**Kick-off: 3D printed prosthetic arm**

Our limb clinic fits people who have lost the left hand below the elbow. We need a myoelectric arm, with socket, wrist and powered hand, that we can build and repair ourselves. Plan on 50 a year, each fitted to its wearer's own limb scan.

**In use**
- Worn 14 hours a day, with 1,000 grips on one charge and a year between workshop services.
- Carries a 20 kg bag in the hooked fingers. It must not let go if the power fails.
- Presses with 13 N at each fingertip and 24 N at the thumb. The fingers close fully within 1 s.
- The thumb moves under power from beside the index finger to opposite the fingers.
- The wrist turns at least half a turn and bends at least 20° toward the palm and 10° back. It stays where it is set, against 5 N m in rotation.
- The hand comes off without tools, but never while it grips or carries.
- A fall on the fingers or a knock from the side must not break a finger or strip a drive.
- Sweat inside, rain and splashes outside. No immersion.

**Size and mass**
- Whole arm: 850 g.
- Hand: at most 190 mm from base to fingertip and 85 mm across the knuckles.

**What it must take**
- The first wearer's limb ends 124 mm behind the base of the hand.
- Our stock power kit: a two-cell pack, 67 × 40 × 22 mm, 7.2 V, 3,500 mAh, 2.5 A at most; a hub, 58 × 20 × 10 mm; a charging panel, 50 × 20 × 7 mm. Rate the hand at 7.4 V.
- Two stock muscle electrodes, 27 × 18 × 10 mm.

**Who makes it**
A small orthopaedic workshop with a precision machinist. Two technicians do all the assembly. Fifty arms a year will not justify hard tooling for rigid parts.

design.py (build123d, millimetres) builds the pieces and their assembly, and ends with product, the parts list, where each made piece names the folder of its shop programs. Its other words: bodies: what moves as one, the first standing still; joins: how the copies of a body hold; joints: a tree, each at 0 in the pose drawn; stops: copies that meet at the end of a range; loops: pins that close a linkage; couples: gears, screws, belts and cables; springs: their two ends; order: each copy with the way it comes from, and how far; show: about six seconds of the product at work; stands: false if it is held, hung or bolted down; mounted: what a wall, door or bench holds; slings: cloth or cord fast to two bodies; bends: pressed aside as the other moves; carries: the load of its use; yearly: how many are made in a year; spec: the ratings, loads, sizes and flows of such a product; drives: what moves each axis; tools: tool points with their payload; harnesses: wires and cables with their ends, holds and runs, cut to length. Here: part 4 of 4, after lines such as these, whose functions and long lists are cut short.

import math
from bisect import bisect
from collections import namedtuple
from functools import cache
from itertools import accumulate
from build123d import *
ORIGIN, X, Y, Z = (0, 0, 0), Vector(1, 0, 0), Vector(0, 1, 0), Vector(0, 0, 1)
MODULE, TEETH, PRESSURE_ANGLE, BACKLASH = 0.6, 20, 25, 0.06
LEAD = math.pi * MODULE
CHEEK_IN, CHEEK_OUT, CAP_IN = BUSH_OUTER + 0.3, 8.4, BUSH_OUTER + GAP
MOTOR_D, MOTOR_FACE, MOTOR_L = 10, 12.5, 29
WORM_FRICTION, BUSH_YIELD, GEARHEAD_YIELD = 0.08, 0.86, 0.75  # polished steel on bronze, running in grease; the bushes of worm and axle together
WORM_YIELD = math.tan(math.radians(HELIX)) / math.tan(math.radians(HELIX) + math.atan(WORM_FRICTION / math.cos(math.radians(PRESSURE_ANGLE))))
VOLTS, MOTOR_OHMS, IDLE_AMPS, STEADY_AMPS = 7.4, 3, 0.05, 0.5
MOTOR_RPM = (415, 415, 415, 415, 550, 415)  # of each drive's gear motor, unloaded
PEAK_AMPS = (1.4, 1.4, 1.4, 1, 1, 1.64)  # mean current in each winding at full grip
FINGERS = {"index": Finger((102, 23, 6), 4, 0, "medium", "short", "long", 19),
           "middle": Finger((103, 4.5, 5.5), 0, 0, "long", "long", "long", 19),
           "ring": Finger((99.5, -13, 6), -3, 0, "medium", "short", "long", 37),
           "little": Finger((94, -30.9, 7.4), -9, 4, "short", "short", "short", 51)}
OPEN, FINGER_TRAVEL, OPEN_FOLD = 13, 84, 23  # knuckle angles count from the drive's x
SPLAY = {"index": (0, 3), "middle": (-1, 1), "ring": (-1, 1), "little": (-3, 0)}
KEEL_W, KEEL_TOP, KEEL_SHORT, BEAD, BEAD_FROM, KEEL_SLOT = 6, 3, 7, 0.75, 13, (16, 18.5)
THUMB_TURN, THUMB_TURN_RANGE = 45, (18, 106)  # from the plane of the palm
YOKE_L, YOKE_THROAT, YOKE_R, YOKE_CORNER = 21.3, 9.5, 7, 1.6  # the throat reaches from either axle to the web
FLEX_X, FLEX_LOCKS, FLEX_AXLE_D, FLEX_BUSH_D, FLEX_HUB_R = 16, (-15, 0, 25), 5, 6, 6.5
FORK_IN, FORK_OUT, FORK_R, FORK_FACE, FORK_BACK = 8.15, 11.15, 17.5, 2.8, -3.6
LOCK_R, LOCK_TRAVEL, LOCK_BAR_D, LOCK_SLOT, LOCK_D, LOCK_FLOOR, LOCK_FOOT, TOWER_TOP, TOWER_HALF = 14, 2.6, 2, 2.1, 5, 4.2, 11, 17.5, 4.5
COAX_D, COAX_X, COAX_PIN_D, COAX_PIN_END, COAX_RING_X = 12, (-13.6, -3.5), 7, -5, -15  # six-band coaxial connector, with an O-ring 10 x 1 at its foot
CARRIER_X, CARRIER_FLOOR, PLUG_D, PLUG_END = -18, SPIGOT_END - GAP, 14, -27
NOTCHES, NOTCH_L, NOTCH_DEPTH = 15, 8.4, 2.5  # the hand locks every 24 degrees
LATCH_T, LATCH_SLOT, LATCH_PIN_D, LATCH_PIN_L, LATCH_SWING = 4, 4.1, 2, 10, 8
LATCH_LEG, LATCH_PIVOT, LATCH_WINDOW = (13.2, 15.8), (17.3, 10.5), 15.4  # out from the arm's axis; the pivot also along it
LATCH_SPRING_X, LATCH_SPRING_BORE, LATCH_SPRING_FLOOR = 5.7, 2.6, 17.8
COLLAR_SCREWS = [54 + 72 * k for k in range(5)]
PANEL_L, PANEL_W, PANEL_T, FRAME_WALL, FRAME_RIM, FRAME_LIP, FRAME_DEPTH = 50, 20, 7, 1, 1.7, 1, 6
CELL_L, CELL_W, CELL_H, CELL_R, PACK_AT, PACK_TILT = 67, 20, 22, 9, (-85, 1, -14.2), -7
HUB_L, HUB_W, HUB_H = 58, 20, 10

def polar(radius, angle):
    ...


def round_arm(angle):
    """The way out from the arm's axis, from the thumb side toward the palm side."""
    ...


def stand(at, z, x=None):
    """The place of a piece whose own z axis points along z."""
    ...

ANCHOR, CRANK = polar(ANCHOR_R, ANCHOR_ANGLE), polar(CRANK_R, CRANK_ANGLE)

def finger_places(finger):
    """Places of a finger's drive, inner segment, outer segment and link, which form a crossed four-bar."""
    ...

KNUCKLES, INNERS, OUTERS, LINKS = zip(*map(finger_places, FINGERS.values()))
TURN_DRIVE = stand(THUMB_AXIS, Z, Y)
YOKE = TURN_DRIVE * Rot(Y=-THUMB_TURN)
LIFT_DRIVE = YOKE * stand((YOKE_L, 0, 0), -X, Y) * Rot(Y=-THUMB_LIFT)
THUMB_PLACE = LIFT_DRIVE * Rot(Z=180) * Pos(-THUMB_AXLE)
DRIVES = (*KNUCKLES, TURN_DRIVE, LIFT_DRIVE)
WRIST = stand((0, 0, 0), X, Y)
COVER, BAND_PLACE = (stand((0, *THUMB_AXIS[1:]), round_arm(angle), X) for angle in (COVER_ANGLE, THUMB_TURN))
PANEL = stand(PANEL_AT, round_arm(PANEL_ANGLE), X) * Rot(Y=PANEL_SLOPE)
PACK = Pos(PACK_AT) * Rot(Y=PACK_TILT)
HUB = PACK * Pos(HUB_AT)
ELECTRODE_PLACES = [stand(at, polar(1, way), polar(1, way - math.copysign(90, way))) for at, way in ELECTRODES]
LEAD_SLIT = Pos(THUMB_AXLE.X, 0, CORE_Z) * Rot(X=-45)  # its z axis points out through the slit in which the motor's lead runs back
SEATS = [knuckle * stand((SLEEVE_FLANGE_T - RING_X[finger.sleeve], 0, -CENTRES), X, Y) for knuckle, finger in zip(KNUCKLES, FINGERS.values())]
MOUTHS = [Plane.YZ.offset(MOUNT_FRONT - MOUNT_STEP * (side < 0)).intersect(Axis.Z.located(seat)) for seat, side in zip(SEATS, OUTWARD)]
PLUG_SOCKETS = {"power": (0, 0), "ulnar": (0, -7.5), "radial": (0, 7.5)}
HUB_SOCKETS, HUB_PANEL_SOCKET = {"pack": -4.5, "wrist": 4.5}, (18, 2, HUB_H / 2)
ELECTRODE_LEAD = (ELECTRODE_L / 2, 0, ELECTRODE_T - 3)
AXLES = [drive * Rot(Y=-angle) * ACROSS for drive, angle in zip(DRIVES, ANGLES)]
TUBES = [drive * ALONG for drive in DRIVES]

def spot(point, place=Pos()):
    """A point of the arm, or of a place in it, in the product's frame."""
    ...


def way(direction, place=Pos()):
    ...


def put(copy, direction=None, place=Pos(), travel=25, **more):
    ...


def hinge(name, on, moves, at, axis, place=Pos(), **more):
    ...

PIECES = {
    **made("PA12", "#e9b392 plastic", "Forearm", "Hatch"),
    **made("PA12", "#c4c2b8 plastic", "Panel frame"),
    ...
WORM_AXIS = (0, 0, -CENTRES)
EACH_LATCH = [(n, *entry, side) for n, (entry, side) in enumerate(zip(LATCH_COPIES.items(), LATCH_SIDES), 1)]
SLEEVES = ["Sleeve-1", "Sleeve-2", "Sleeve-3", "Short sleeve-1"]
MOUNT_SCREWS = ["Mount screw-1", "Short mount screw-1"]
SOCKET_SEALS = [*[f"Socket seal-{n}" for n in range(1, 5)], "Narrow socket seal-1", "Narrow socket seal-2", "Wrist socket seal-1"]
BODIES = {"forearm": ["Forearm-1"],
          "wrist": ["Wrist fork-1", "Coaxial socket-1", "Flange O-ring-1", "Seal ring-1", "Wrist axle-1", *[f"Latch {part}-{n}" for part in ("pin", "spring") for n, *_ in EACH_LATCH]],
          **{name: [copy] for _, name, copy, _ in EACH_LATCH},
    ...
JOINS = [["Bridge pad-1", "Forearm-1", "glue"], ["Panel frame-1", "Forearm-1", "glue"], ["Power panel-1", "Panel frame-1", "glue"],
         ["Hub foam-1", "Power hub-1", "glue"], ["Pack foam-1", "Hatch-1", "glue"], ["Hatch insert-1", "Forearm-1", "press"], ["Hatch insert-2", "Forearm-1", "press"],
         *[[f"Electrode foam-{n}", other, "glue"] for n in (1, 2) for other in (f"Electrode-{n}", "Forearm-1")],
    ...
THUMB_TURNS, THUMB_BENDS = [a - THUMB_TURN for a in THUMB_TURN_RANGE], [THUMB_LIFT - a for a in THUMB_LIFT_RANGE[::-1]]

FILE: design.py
JOINTS = [hinge("wrist rotation", "forearm", "wrist", ORIGIN, X, after={"lock latch": LATCH_SWING}, holds_by=["Lock latch-1", "Plug carrier-1"]),
          *[hinge(name, "wrist", name, (*LATCH_PIVOT[::-1], 0), Z, side, range=[0, LATCH_SWING]) for _, name, _, side in EACH_LATCH],
          hinge("wrist flexion", "wrist", "hand", (FLEX_X, 0, 0), -Y, range=[FLEX_LOCKS[0], FLEX_LOCKS[-1]], after={"wrist lock": LOCK_TRAVEL}, holds_by=["Lock bar-1", "Wrist fork-1"]),
          {"name": "wrist lock", "type": "slide", "on": "hand", "moves": "lock", "at": spot((FLEX_X, 0, LOCK_R)), "axis": way(-Z), "range": [0, LOCK_TRAVEL]},
          hinge("thumb rotation", "hand", "yoke", ORIGIN, -Y, TURN_DRIVE, range=THUMB_TURNS),
          hinge("thumb flexion", "yoke", "thumb", ORIGIN, Y, LIFT_DRIVE, range=THUMB_BENDS)]
AT_REST = {"wrist rotation": 0, "wrist flexion": 0, **{f"{name} splay": 0 for name in FINGERS}}  # the joints without a drive
COUPLES, LOOPS, MOTORS, GROUPS = [], [], [], []


def motor_copies(n):
    name, copy = ("Fast gearmotor", 1) if n == 5 else ("Gearmotor", min(n, 5))
    return [f"{name}-{copy}", f"{name} shaft-{copy}"]


def rating(n):
    """Torques and speed at the joint, from the winding's mean current."""
    rpm = MOTOR_RPM[n - 1]
    per_amp = (VOLTS - IDLE_AMPS * MOTOR_OHMS) / (rpm * math.pi / 30) * GEARHEAD_YIELD * TEETH * WORM_YIELD * BUSH_YIELD
    rated, peak = (round(per_amp * (amps - IDLE_AMPS), 2) for amps in (STEADY_AMPS, PEAK_AMPS[n - 1]))
    return {"rated": rated, "peak": peak, "speed": 10 * math.floor(0.6 * rpm / TEETH)}


def list_drive(n, case, joint, fixed, turning):
    """Enters worm drive n, whose housing is on the body fixed and whose axle is on the body turning."""
    place, axle, worm, low, high = DRIVES[n - 1], AXLES[n - 1], f"{joint} worm", 2 * n - 1, 2 * n
    gear, dog, nut, tube, motor = f"Worm wheel-{n}", f"Clutch ring-{n}", f"Clutch nut-{n}", f"Motor tube-{n}", motor_copies(n)
    discs, bearing = [f"Disc spring-{k}" for k in (low, high)], [f"Thrust bearing {part}-{n}" for part in ("inner", "outer")]
    BODIES.setdefault(fixed, []).extend([case, tube, motor[0], bearing[1], f"Shaft O-ring-{n}", f"Lead seal-{n}", *[f"{name} bush-{k}" for name in ("Axle", "Worm") for k in (low, high)]])
    BODIES.setdefault(turning, []).extend([f"Axle-{n}", gear, dog, nut, *discs, *[f"{name}-{k}" for name in ("Axle cap", "Cap screw") for k in (low, high)]])
    BODIES[worm] = [f"Worm-{n}", f"Worm shim-{n}", bearing[0], motor[1]]
    JOINS.extend([[f"Axle bush-{low}", case, "press"], [f"Axle bush-{high}", case, "press"], [f"Worm bush-{low}", case, "press"], [f"Worm bush-{high}", tube, "press"],
                  [dog, f"Axle-{n}", "glue"], [motor[0], tube, "glue"], [f"Lead seal-{n}", tube, "press"]])  # a motor is changed with its tube
    JOINTS.append(hinge(worm, fixed, worm, WORM_AXIS, X, place))
    COUPLES.append({"follows": worm, "drive": joint, "ratio": -TEETH, "between": [f"Worm-{n}", gear]})
    MOTORS.append({"joint": joint, "by": motor, **rating(n), "brake": False})
    GROUPS.extend([
        {"group": f"clutch {n}", "steps": [put(f"Axle-{n}"), *[put(copy, -Y, place) for copy in (dog, gear, *discs, nut)]]},
        {"group": f"tube {n}", "steps": [put(tube), put(f"Worm bush-{high}", X, place)]},
        {"group": f"drive {n}", "steps": [
            put(case), put(f"Worm bush-{low}", -X, place), put(f"Axle bush-{low}", -Y, place), put(f"@clutch {n}", Y, place), put(f"Axle bush-{high}", Y, place),
            put(f"Worm-{n}", -X, place, 18, lead=LEAD, at=spot(WORM_AXIS, place)), put(f"Worm shim-{n}", -X, place), put(bearing, -X, place), put(f"@tube {n}", -X, place),
            put(f"Shaft O-ring-{n}", -X, place, 40), put(motor, -X, place, 40), put(f"Lead seal-{n}", -X, place)]}])


def cap_steps(n):
    return [put(f"{name}-{k}", out, DRIVES[n - 1]) for name in ("Axle cap", "Cap screw") for k, out in ((2 * n - 1, -Y), (2 * n, Y))]


def finger_copy(n, segment, name):
    """The copy of a sized piece that is on finger n."""
    sizes = [getattr(finger, segment) for finger in FINGERS.values()][:n]
    return f"{sizes[-1].title()} {name}-{sizes.count(sizes[-1])}"


def list_finger(n, name, finger):
    (knuckle, inner, outer, _), seat = finger_places(finger), SLEEVES[n - 1]
    radial, ulnar, pad, bar = (finger_copy(n, "inner", piece) for piece in ("radial half", "ulnar half", "grip", "link"))
    segment, end = (finger_copy(n, "outer", piece) for piece in ("outer segment", "tip"))
    BODIES.update({f"{name} drive": [f"Anchor pin-{n}", f"Tube clip-{n}"], f"{name} link": [bar, f"Crank pin-{n}"], f"{name} outer": [segment, end],
                   f"{name} inner": [radial, ulnar, pad, f"Pivot barrel-{n}", f"Joint screw-{2 * n - 1}", f"Joint screw-{2 * n}"]})
    JOINS.extend([[f"Anchor pin-{n}", f"Knuckle housing-{n}", "press"], [f"Crank pin-{n}", bar, "press"], [end, segment, "snap"], [pad, radial, "glue"], [pad, ulnar, "glue"],
                  [seat, "Knuckle mount-1", "glue"], [f"Motor tube-{n}", seat, "press"]])
    JOINTS.extend([hinge(f"{name} splay", "hand", f"{name} drive", Z * (MOUTHS[n - 1] - SEATS[n - 1].position).length / 2, Y, SEATS[n - 1], range=SPLAY[name], flexes=seat),
                   hinge(f"{name} knuckle", f"{name} drive", f"{name} inner", ORIGIN, -Y, knuckle, range=[OPEN - finger.angle, OPEN + FINGER_TRAVEL - finger.angle], after=AT_REST),
                   hinge(f"{name} middle joint", f"{name} inner", f"{name} outer", ORIGIN, -Y, outer),
                   hinge(f"{name} link", f"{name} drive", f"{name} link", (ANCHOR.X, 0, ANCHOR.Y), -Y, knuckle)])
    LOOPS.append({"between": [f"{name} link", f"{name} outer"], "at": spot((CRANK.X, 0, CRANK.Y), outer), "axis": way(Y, outer)})
    list_drive(n, f"Knuckle housing-{n}", f"{name} knuckle", f"{name} drive", f"{name} inner")
    GROUPS.append({"group": name, "steps": [
        put(f"@drive {n}"), put(bar, X, inner), put(f"Anchor pin-{n}", Y, knuckle), put(segment, -Z, outer), put(f"Crank pin-{n}", Y, knuckle), put(f"Pivot barrel-{n}", Y, knuckle),
        put(radial, Y, knuckle), put(ulnar, -Y, knuckle), *cap_steps(n), put(f"Joint screw-{2 * n - 1}", Y, knuckle), put(f"Joint screw-{2 * n}", -Y, knuckle),
        put(pad, Z, inner, 8), put(end, Z, outer, 10)]})


for number, entry in enumerate(FINGERS.items(), 1):
    list_finger(number, *entry)
list_drive(5, "Thumb base housing-1", "thumb rotation", "hand", "yoke")
list_drive(6, "Thumb housing-1", "thumb flexion", "thumb", "yoke")

LATCH_PRESSED = Y * -1.6
ORDER = [
    *GROUPS,
    {"group": "thumb", "steps": [put("Thumb yoke-1"), put("@drive 5", -X, YOKE), *cap_steps(5), put("@drive 6", X, YOKE), *cap_steps(6), put("Thumb core-1", X, THUMB_PLACE, 45),
                                 put("Core screw-1", X, THUMB_PLACE), put("Thumb cushion-1", -Z, THUMB_PLACE)]},
    *[{"group": name, "steps": [put(copy), put(f"Latch spring-{n}", -Y, side)]} for n, name, copy, side in EACH_LATCH],
    {"group": "collar", "steps": [put("Collar-1"), put("O-ring-1", X), put("Plug carrier-1", -X), put("Carrier clip-1", -X), put("Coaxial plug-1", -X), put("Plug O-ring-1", X)]},
    {"group": "fork", "steps": [  # both halves of the quick disconnect are built and tried together
        put("Wrist fork-1"), put("Flange O-ring-1", -X), put("Seal ring-1", -X), put("Coaxial socket-1", -X), put("@collar", -X),
        *[step for n, name, _, side in EACH_LATCH for step in (put(f"@{name}", path=[way(LATCH_PRESSED, side), way(X * 40)]), put(f"Latch pin-{n}", -Z, side))]]},
    {"group": "mount", "steps": [put("Knuckle mount-1"), *[put(seat, -X, knuckle) for seat, knuckle in zip(SLEEVES, KNUCKLES)]]},
    {"group": "back", "steps": [put("Back shell-1"), put("Board gasket-1", Z), put("Keypad-1", -Z)]},
    {"group": "hand", "steps": [
        put("Spine-1"), put("Wrist bush-1", Y), put("Wrist bush-2", -Y), put("@mount", X), put(MOUNT_SCREWS, X), put("Knuckle block-1", X),
        *[step for n, (name, knuckle) in enumerate(zip(FINGERS, KNUCKLES), 1) for step in (put(f"@{name}", X, knuckle, 55), put(f"Tube clip-{n}", -X, knuckle, 20))],
        put("@thumb", Y, travel=45), put("Tube clip-5", -Y), put("Control board-1", -Z), put(["Board screw-1", "Board screw-2"], -Z),
        put("Lock spring-1", Z), put("Lock plunger-1", Z), put("@fork", -X), put("Wrist axle-1", -Y), put("Lock bar-1", -Y), put("Lock button-1", Z),
        put(SOCKET_SEALS, in_place="poured"),
        put("@back", -Z), put([f"Shell screw-{k}" for k in (4, 5, 6)], -Z), put("Palm shell-1", Z), put([f"Shell screw-{k}" for k in (1, 2, 3)], Z),
        put("Thumb gaiter-1", in_place="threaded"), put("Wrist cover-1", in_place="threaded"), put("Seam tape-1", -Y), put("Thumb hoop-1", path=[way(round_arm(THUMB_TURN) * 22), way(X * 70, THUMB_PLACE)]),
        put("Thumb cuff-1", X, THUMB_PLACE, 50), put("Thumb band-1", -Y, BAND_PLACE), put("Thumb tip-1", X, THUMB_PLACE, 45),
        put("Back plate-1", -Z), put("Palm pad-1", Z, travel=12)]},
    {"group": "hub", "steps": [put("Power hub-1"), put("Hub foam-1", -Z, PACK)]},
    {"group": "hatch", "steps": [put("Hatch-1"), put("Pack foam-1", Z, PACK), put("Hatch gasket-1", Z, PACK)]},
    {"group": "panel", "steps": [put("Panel frame-1"), put("Power panel-1", -Z, PANEL)]},
    *[{"group": f"electrode {n}", "steps": [put(f"Electrode-{n}"), put(f"Electrode seal-{n}", -Z, place), put(f"Electrode foam-{n}", Z, place)]} for n, place in enumerate(ELECTRODE_PLACES, 1)],
    put("Forearm-1"), put(["Hatch insert-1", "Hatch insert-2"], -Z, PACK), put("Bridge pad-1", Z),
    *[put(f"@electrode {n}", path=[way(Z * -30, place), way((-48, 8, 0)), way(Z * 80)]) for n, place in enumerate(ELECTRODE_PLACES, 1)],
    put(["Duct seal-1", "Duct seal-2"], in_place="poured"),
    put("@hand", X, travel=30), *[put(f"Collar screw-{n}", round_arm(angle)) for n, angle in enumerate(COLLAR_SCREWS, 1)], put("@panel", Z, PANEL),
    put("@hub", -Z, PACK, 45), put("Battery pack-1", -Z, PACK, 35), put("@hatch", -Z, PACK), put(["Hatch screw-1", "Hatch screw-2"], -Z, PACK),
]

# ---- Wiring
# Pack: 7.2 V (8.4 full), 2.5 A, with its own protection -> hub: charger, fuse and power switch, whose button on the panel cuts all drives.
# DISPLAY: the hub's 3.3 V, 20 mA, for the panel.
# VIN: hub -> coaxial wrist (slip ring) -> J7 -> 3 A fuse -> shunt -> VBAT.
# Over 2.3 A from the pack, comparator U6 lowers the drivers' chopping level; they stay awake.
# ELECTRODES: VBAT -> resettable fuse of 0.1 A -> J7 -> a band of its own in the wrist -> both electrodes, whose signals EMG1 and EMG2 go to U1.
# +3V3: U2, 60 mA, for the controller U1, the comparator and the motors' Hall sensors.
# Motors and their Hall sensors: index and middle finger U3 (J1, J2), ring and little finger U4 (J3, J4), thumb U5 (J5, J6); peak 1.4 A on J1 to J3, 1 A on J4 and J5, 1.64 A on J6.
# U1 reads each bridge's current mirror and sets the mean current by PWM at 100 kHz, in slow decay; the drivers chop only above the crest of its ripple.
# It stops each digit as it touches, and then tightens two fingers, or the thumb, at a time with pulses at peak current.
# The worms hold what is gained, as long as the friction on their flanks stays above 0.078.
WRIST_NETS = ["ELECTRODES", "EMG1", "EMG2", *["GND"] * 3, *["VIN"] * 3]
COLOURS = {"VIN": "red", "PACK": "red", "GND": "black", "+3V": "orange", "MOTOR_A": "brown", "MOTOR_B": "blue", "HALL_A": "yellow", "HALL_B": "green", "EMG": "white",
           "ELECTRODES": "red", "CHARGE": "red", "DISPLAY": "orange", "BUTTON": "white", "SDA": "yellow", "SCL": "green"}


def motor_nets(n):
    """A contact bears 1 A, so a motor that takes more has two for each pole."""
    contacts = math.ceil(PEAK_AMPS[n - 1])
    return [*[f"MOTOR_A{n}"] * contacts, *[f"MOTOR_B{n}"] * contacts, "GND", "+3V3", f"HALL_A{n}", f"HALL_B{n}"]


def lead(copy, at, out, place, count, radius):
    """Where a unit's own wires leave it, in a ring."""
    mouth = place * stand(at, out)
    return {"on": copy, "by": "lead", "at": spot(at, place), "out": way(out, place), "pins": {str(k + 1): spot(polar(radius, 360 * k / count), mouth) for k in range(count)}}


def plug(copy, kind, at, out, row, place, **more):
    return {"on": copy, "by": kind, "at": spot(at, place), "out": way(out, place), "row": way(row, place), **more}


def board_plug(n):
    return {"board": "Control board-1", "ref": f"J{n}", "keyed": "each lead reaches only its own socket", "fitted_in_place": True}


def harness(name, after, start, run, end, nets, size, amps, **more):
    """run: free lengths, holds and points of the arm. amps: steady, in the wires that carry power."""
    kinds = [net.rstrip("0123456789") for net in nets]
    wires = [[net, f"start.{k}", f"end.{k}", f"{size} {COLOURS[kind]}", amps if kind in ("VIN", "PACK", "CHARGE", "GND", "MOTOR_A", "MOTOR_B") else 0.01]
             for k, (net, kind) in enumerate(zip(nets, kinds), 1)]
    via = ["start", *[spot(item) if isinstance(item, (tuple, Vector)) else item for item in run], "end"]
    return {"name": name, "after": after, "ends": {"start": start, "end": end}, "runs": [via], "wires": wires, **more}


MOTOR_RUNS = {"Index": [25, (54, 19, 2), (52, 18, -3), (55, 16.5, -7.3)],
              "Middle": [22, (55, 4.5, 2), (53, 4.5, -2.5), (55, 4.6, -7)],
              "Ring": [25, (52, -10.7, 2.5), (50, -11.2, -2.5), (54, -11.6, -7.4)],
              "Little": [30, (46.8, -22.5, 5), (47.8, -18, 1), (49.5, -19.5, -5), (54, -22.4, -7.6)],
              "Thumb rotation": [22, (38, -27.3, -1.5), (33, -25.5, -3), (32.6, -20.5, -7)],
              "Thumb flexion": [83, *[(THUMB_PLACE * LEAD_SLIT * Pos(x, 0, z)).position for x, z in ((46.5, 0.8), (48, 3.5), (45.5, 6.5), (38, 7), (27, 7), (17, 7))],
                                *[(THUMB_PLACE * Pos(p)).position for p in ((9.5, 8, 0), (3, 10, 2))], (YOKE * Pos(17, 7, 9.6)).position, "yoke",
                                32, (29.5, 21, 8), (30.5, 22, -2), (32.4, 20, -7)]}
THUMB_HOLDS = {"yoke": {"tie": "Thumb yoke-1", "at": spot((YOKE_L / 2 - 1, CHEEK_OUT + 1, 3), YOKE), "along": way(-X, YOKE)}}
HUB_PLUGS = {name: plug("Power hub-1", "JST XH 2", (HUB_L / 2, y, 0), X, Y, HUB, keyed="by the colour of the housing") for name, y in HUB_SOCKETS.items()}
WRIST_PLUGS = {name: plug("Coaxial plug-1", "JST XH 2" if name == "power" else "JST ZH 3", (*at, PLUG_END), -Z, X, WRIST, keyed="by the colour of the housing")
               for name, at in PLUG_SOCKETS.items()}
ELECTRODE_RUNS = {"ulnar": [66, (-120, -29, 2), (-95, -27, 0), "tape", 90, (-54, -23, 2), (-44, -20, -2), (-41, -10, -15), (-40, 0, -14)],
                  "radial": [66, (-120, 34.5, 3), (-95, 31, 2), "tape", 90, (-54, 24, 3), (-44, 20, 9), (-41, 10, 19), (-39, 0, 15)]}
ELECTRODE_TAPES = {"ulnar": (-75, -26.5, -1), "radial": (-75, 29.6, 1)}
HARNESSES = [
    *[harness(f"{name} motor", "Control board-1", lead(motor_copies(n)[0], (0, 0, -MOTOR_FACE - MOTOR_L), -Z, TUBES[n - 1], len(motor_nets(n)), 0.118 * len(motor_nets(n))),
              run, board_plug(n), motor_nets(n), "AWG30 flex", STEADY_AMPS, **({"holds": THUMB_HOLDS} if n == 6 else {})) for n, (name, run) in enumerate(MOTOR_RUNS.items(), 1)],
    harness("Wrist", "Wrist axle-1", lead("Coaxial socket-1", (0, 0, COAX_X[1]), Z, WRIST, len(WRIST_NETS), 1.1), [47, (4, 1, -2), (7.5, 6.3, -8.5), (15, 8.5, -13)], board_plug(7),
            WRIST_NETS, "AWG30 silicone", 0.8),
    # These three are long enough to plug hub and pack in before they go through the hatch. All plugs in the forearm are mated in silicone grease
    harness("Pack", "@panel", lead("Battery pack-1", (CELL_L / 2, 0, 3), X, PACK, 2, 0.7),
            [80, (-45, 0, -8), (-41, -5, -14), (-37, -13, -10), (-35, -16, 2), (-37, -14, 11), (-44, -13, 10), (-50, -12, 7.5)], HUB_PLUGS["pack"], ["PACK", "GND"], "AWG24 silicone", 2.5),
    harness("Power", "Palm pad-1", HUB_PLUGS["wrist"], [78, (-50, -1, 7.5), (-46, 12, 6), (-43, 16, -7), (-41, 5, -10), (-38, -1, -4)], WRIST_PLUGS["power"],
            ["VIN", "GND"], "AWG24 silicone", 2.5),
    harness("Panel", "@panel", lead("Power panel-1", (20, 7, -PANEL_T), -Z, PANEL, 6, 0.8), [75, (-49, -7, 14), (-42, 0, 12), (-43, 8, 15), (-52, 6, 21), (-65, -1, 22), (-72, -5, 19)],
            plug("Power hub-1", "JST ZH 6", HUB_PANEL_SOCKET, Z, Y, HUB), ["CHARGE", "GND", "DISPLAY", "BUTTON", "SDA", "SCL"], "AWG28 PTFE", 0.7),
    *[harness(f"{name.title()} electrode", f"@electrode {n}", lead(f"Electrode-{n}", ELECTRODE_LEAD, X, ELECTRODE_PLACES[n - 1], 3, 0.45), run, WRIST_PLUGS[name],
              ["ELECTRODES", f"EMG{n}", "GND"], "AWG30 PTFE", 0.01, holds={"tape": {"by": "tape", "on": "Forearm-1", "at": spot(ELECTRODE_TAPES[name]), "along": way(X)}})
      for n, (name, run) in enumerate(ELECTRODE_RUNS.items(), 1)],
]


def pose(seconds, closed, turn, flex, latch=0, **wrist):
    fingers = {f"{name} knuckle": OPEN + angle - finger.angle for (name, finger), angle in zip(FINGERS.items(), closed)}
    wrist = {"lock latch": latch, "wrist lock": 0, **{f"wrist {name}": value for name, value in wrist.items()}}
    return {"move": {**AT_REST, **fingers, "thumb rotation": turn, "thumb flexion": flex, **wrist}, "seconds": seconds}


HOOK_AT, HOOK_TORQUE = 19, 1.8  # where a handle lies on the hooked fingers; a thick one loads the tips too, and the worms must then hold this much
STRAIGHT = (0, 0, 0, 0)
PRONATED = -3 * 360 / NOTCHES
TRIPOD_GRIP, KEY_GRIP = ((60, 60, 84, 84), 49, 19), ((70, 78, 84, 84), 10, 34)

product = {
    "name": "3D printed myoelectric prosthetic arm",
    "yearly": 50,
    "pieces": PIECES,
    "bodies": BODIES,
    "joins": JOINS,
    "joints": JOINTS,
    "loops": LOOPS,
    "couples": COUPLES,
    "drives": MOTORS,
    "stops": [*[{"joint": "wrist flexion", "at": angle, "between": ["Lock bar-1", "Wrist fork-1"]} for angle in FLEX_LOCKS[::2]],
              *[{"joint": "wrist lock", "at": travel, "between": ["Lock bar-1", "Spine-1"]} for travel in (0, LOCK_TRAVEL)],
              *[{"joint": name, "at": angle, "between": [copy, "Wrist fork-1"]} for _, name, copy, _ in EACH_LATCH for angle in (0, LATCH_SWING)],
              *[{"joint": "thumb flexion", "at": angle, "between": ["Thumb housing-1", "Thumb yoke-1"]} for angle in THUMB_BENDS],
              {"joint": "thumb rotation", "at": THUMB_TURNS[0], "between": ["Thumb yoke-1", "Thumb base housing-1"]}],
    "springs": [{"copy": "Lock spring-1", "from": ["hand", spot((FLEX_X, 0, LOCK_FLOOR))], "to": ["lock", spot((FLEX_X, 0, LOCK_FOOT))]},
                *[{"copy": f"Latch spring-{n}", "from": ["wrist", spot((LATCH_SPRING_X, FORK_OUT, 0), side)], "to": [name, spot((LATCH_SPRING_X, LATCH_SPRING_FLOOR, 0), side)]}
                  for n, name, _, side in EACH_LATCH]],
    "slings": [["Wrist cover-1", "wrist", "hand"], ["Seam tape-1", "wrist", "hand"], ["Thumb gaiter-1", "hand", "thumb"]],
    "bends": [*[["Thumb gaiter-1", other] for other in ("Wrist fork-1", "Seal ring-1", "Collar-1", "Thumb yoke-1", "Axle-6", "Axle cap-11", "Axle cap-12", "Cap screw-11", "Cap screw-12")],
              ["Thumb band-1", "Palm shell-1"], ["Thumb band-1", "Thumb hoop-1"], ["Wrist cover-1", "Collar-1"], ["Wrist cover-1", "Lock latch-1"]],
    # The 20 kg hang in the four hooked fingers. The worms must hold them, up to HOOK_TORQUE, with the motors off
    "tools": [{"on": finger_copy(n, "inner", "radial half"), "at": spot((HOOK_AT, 0, 7), inner), "payload_kg": 5} for n, inner in enumerate(INNERS, 1)],
    "carries": [{"on": [finger_copy(n, "inner", f"{side} half") for n in (1, 2, 3, 4) for side in ("radial", "ulnar")], "newtons": 200, "way": way(X)}],
    "harnesses": HARNESSES,
    "order": ORDER,
    "show": [pose(0.6, STRAIGHT, 0, -15), pose(0.5, STRAIGHT, 45, -15), pose(0.8, *TRIPOD_GRIP), pose(0.2, *TRIPOD_GRIP, LATCH_SWING),
             pose(0.7, *TRIPOD_GRIP, LATCH_SWING, rotation=PRONATED), pose(0.8, STRAIGHT, -10, 0, LATCH_SWING),
             pose(0.8, *KEY_GRIP), pose(0.2, *KEY_GRIP, lock=LOCK_TRAVEL), pose(0.5, *KEY_GRIP, lock=LOCK_TRAVEL, flexion=25), pose(0.5, *KEY_GRIP, lock=LOCK_TRAVEL),
             pose(0.7, [finger.angle - OPEN for finger in FINGERS.values()], 0, 0)],
    "stands": False,
    "mounted": ["Forearm-1"],  # worn on the limb
    "spec": {"grams": 850,
             "volts": VOLTS,
             "loads": [*[{"on": finger_copy(n, "outer", "outer segment"), "newtons": 13, "way": way(-Z, outer), "at": spot((20, 0, KEEL_TOP), outer)} for n, outer in enumerate(OUTERS, 1)],
                       {"on": "Thumb core-1", "newtons": 24, "way": way(-Z, THUMB_PLACE), "at": spot((59, 0, -6.8), THUMB_PLACE)},
                       *[{"joint": f"{name} knuckle", "newton_metres": HOOK_TORQUE} for name in FINGERS], {"joint": "wrist rotation", "newton_metres": 5}]},
}
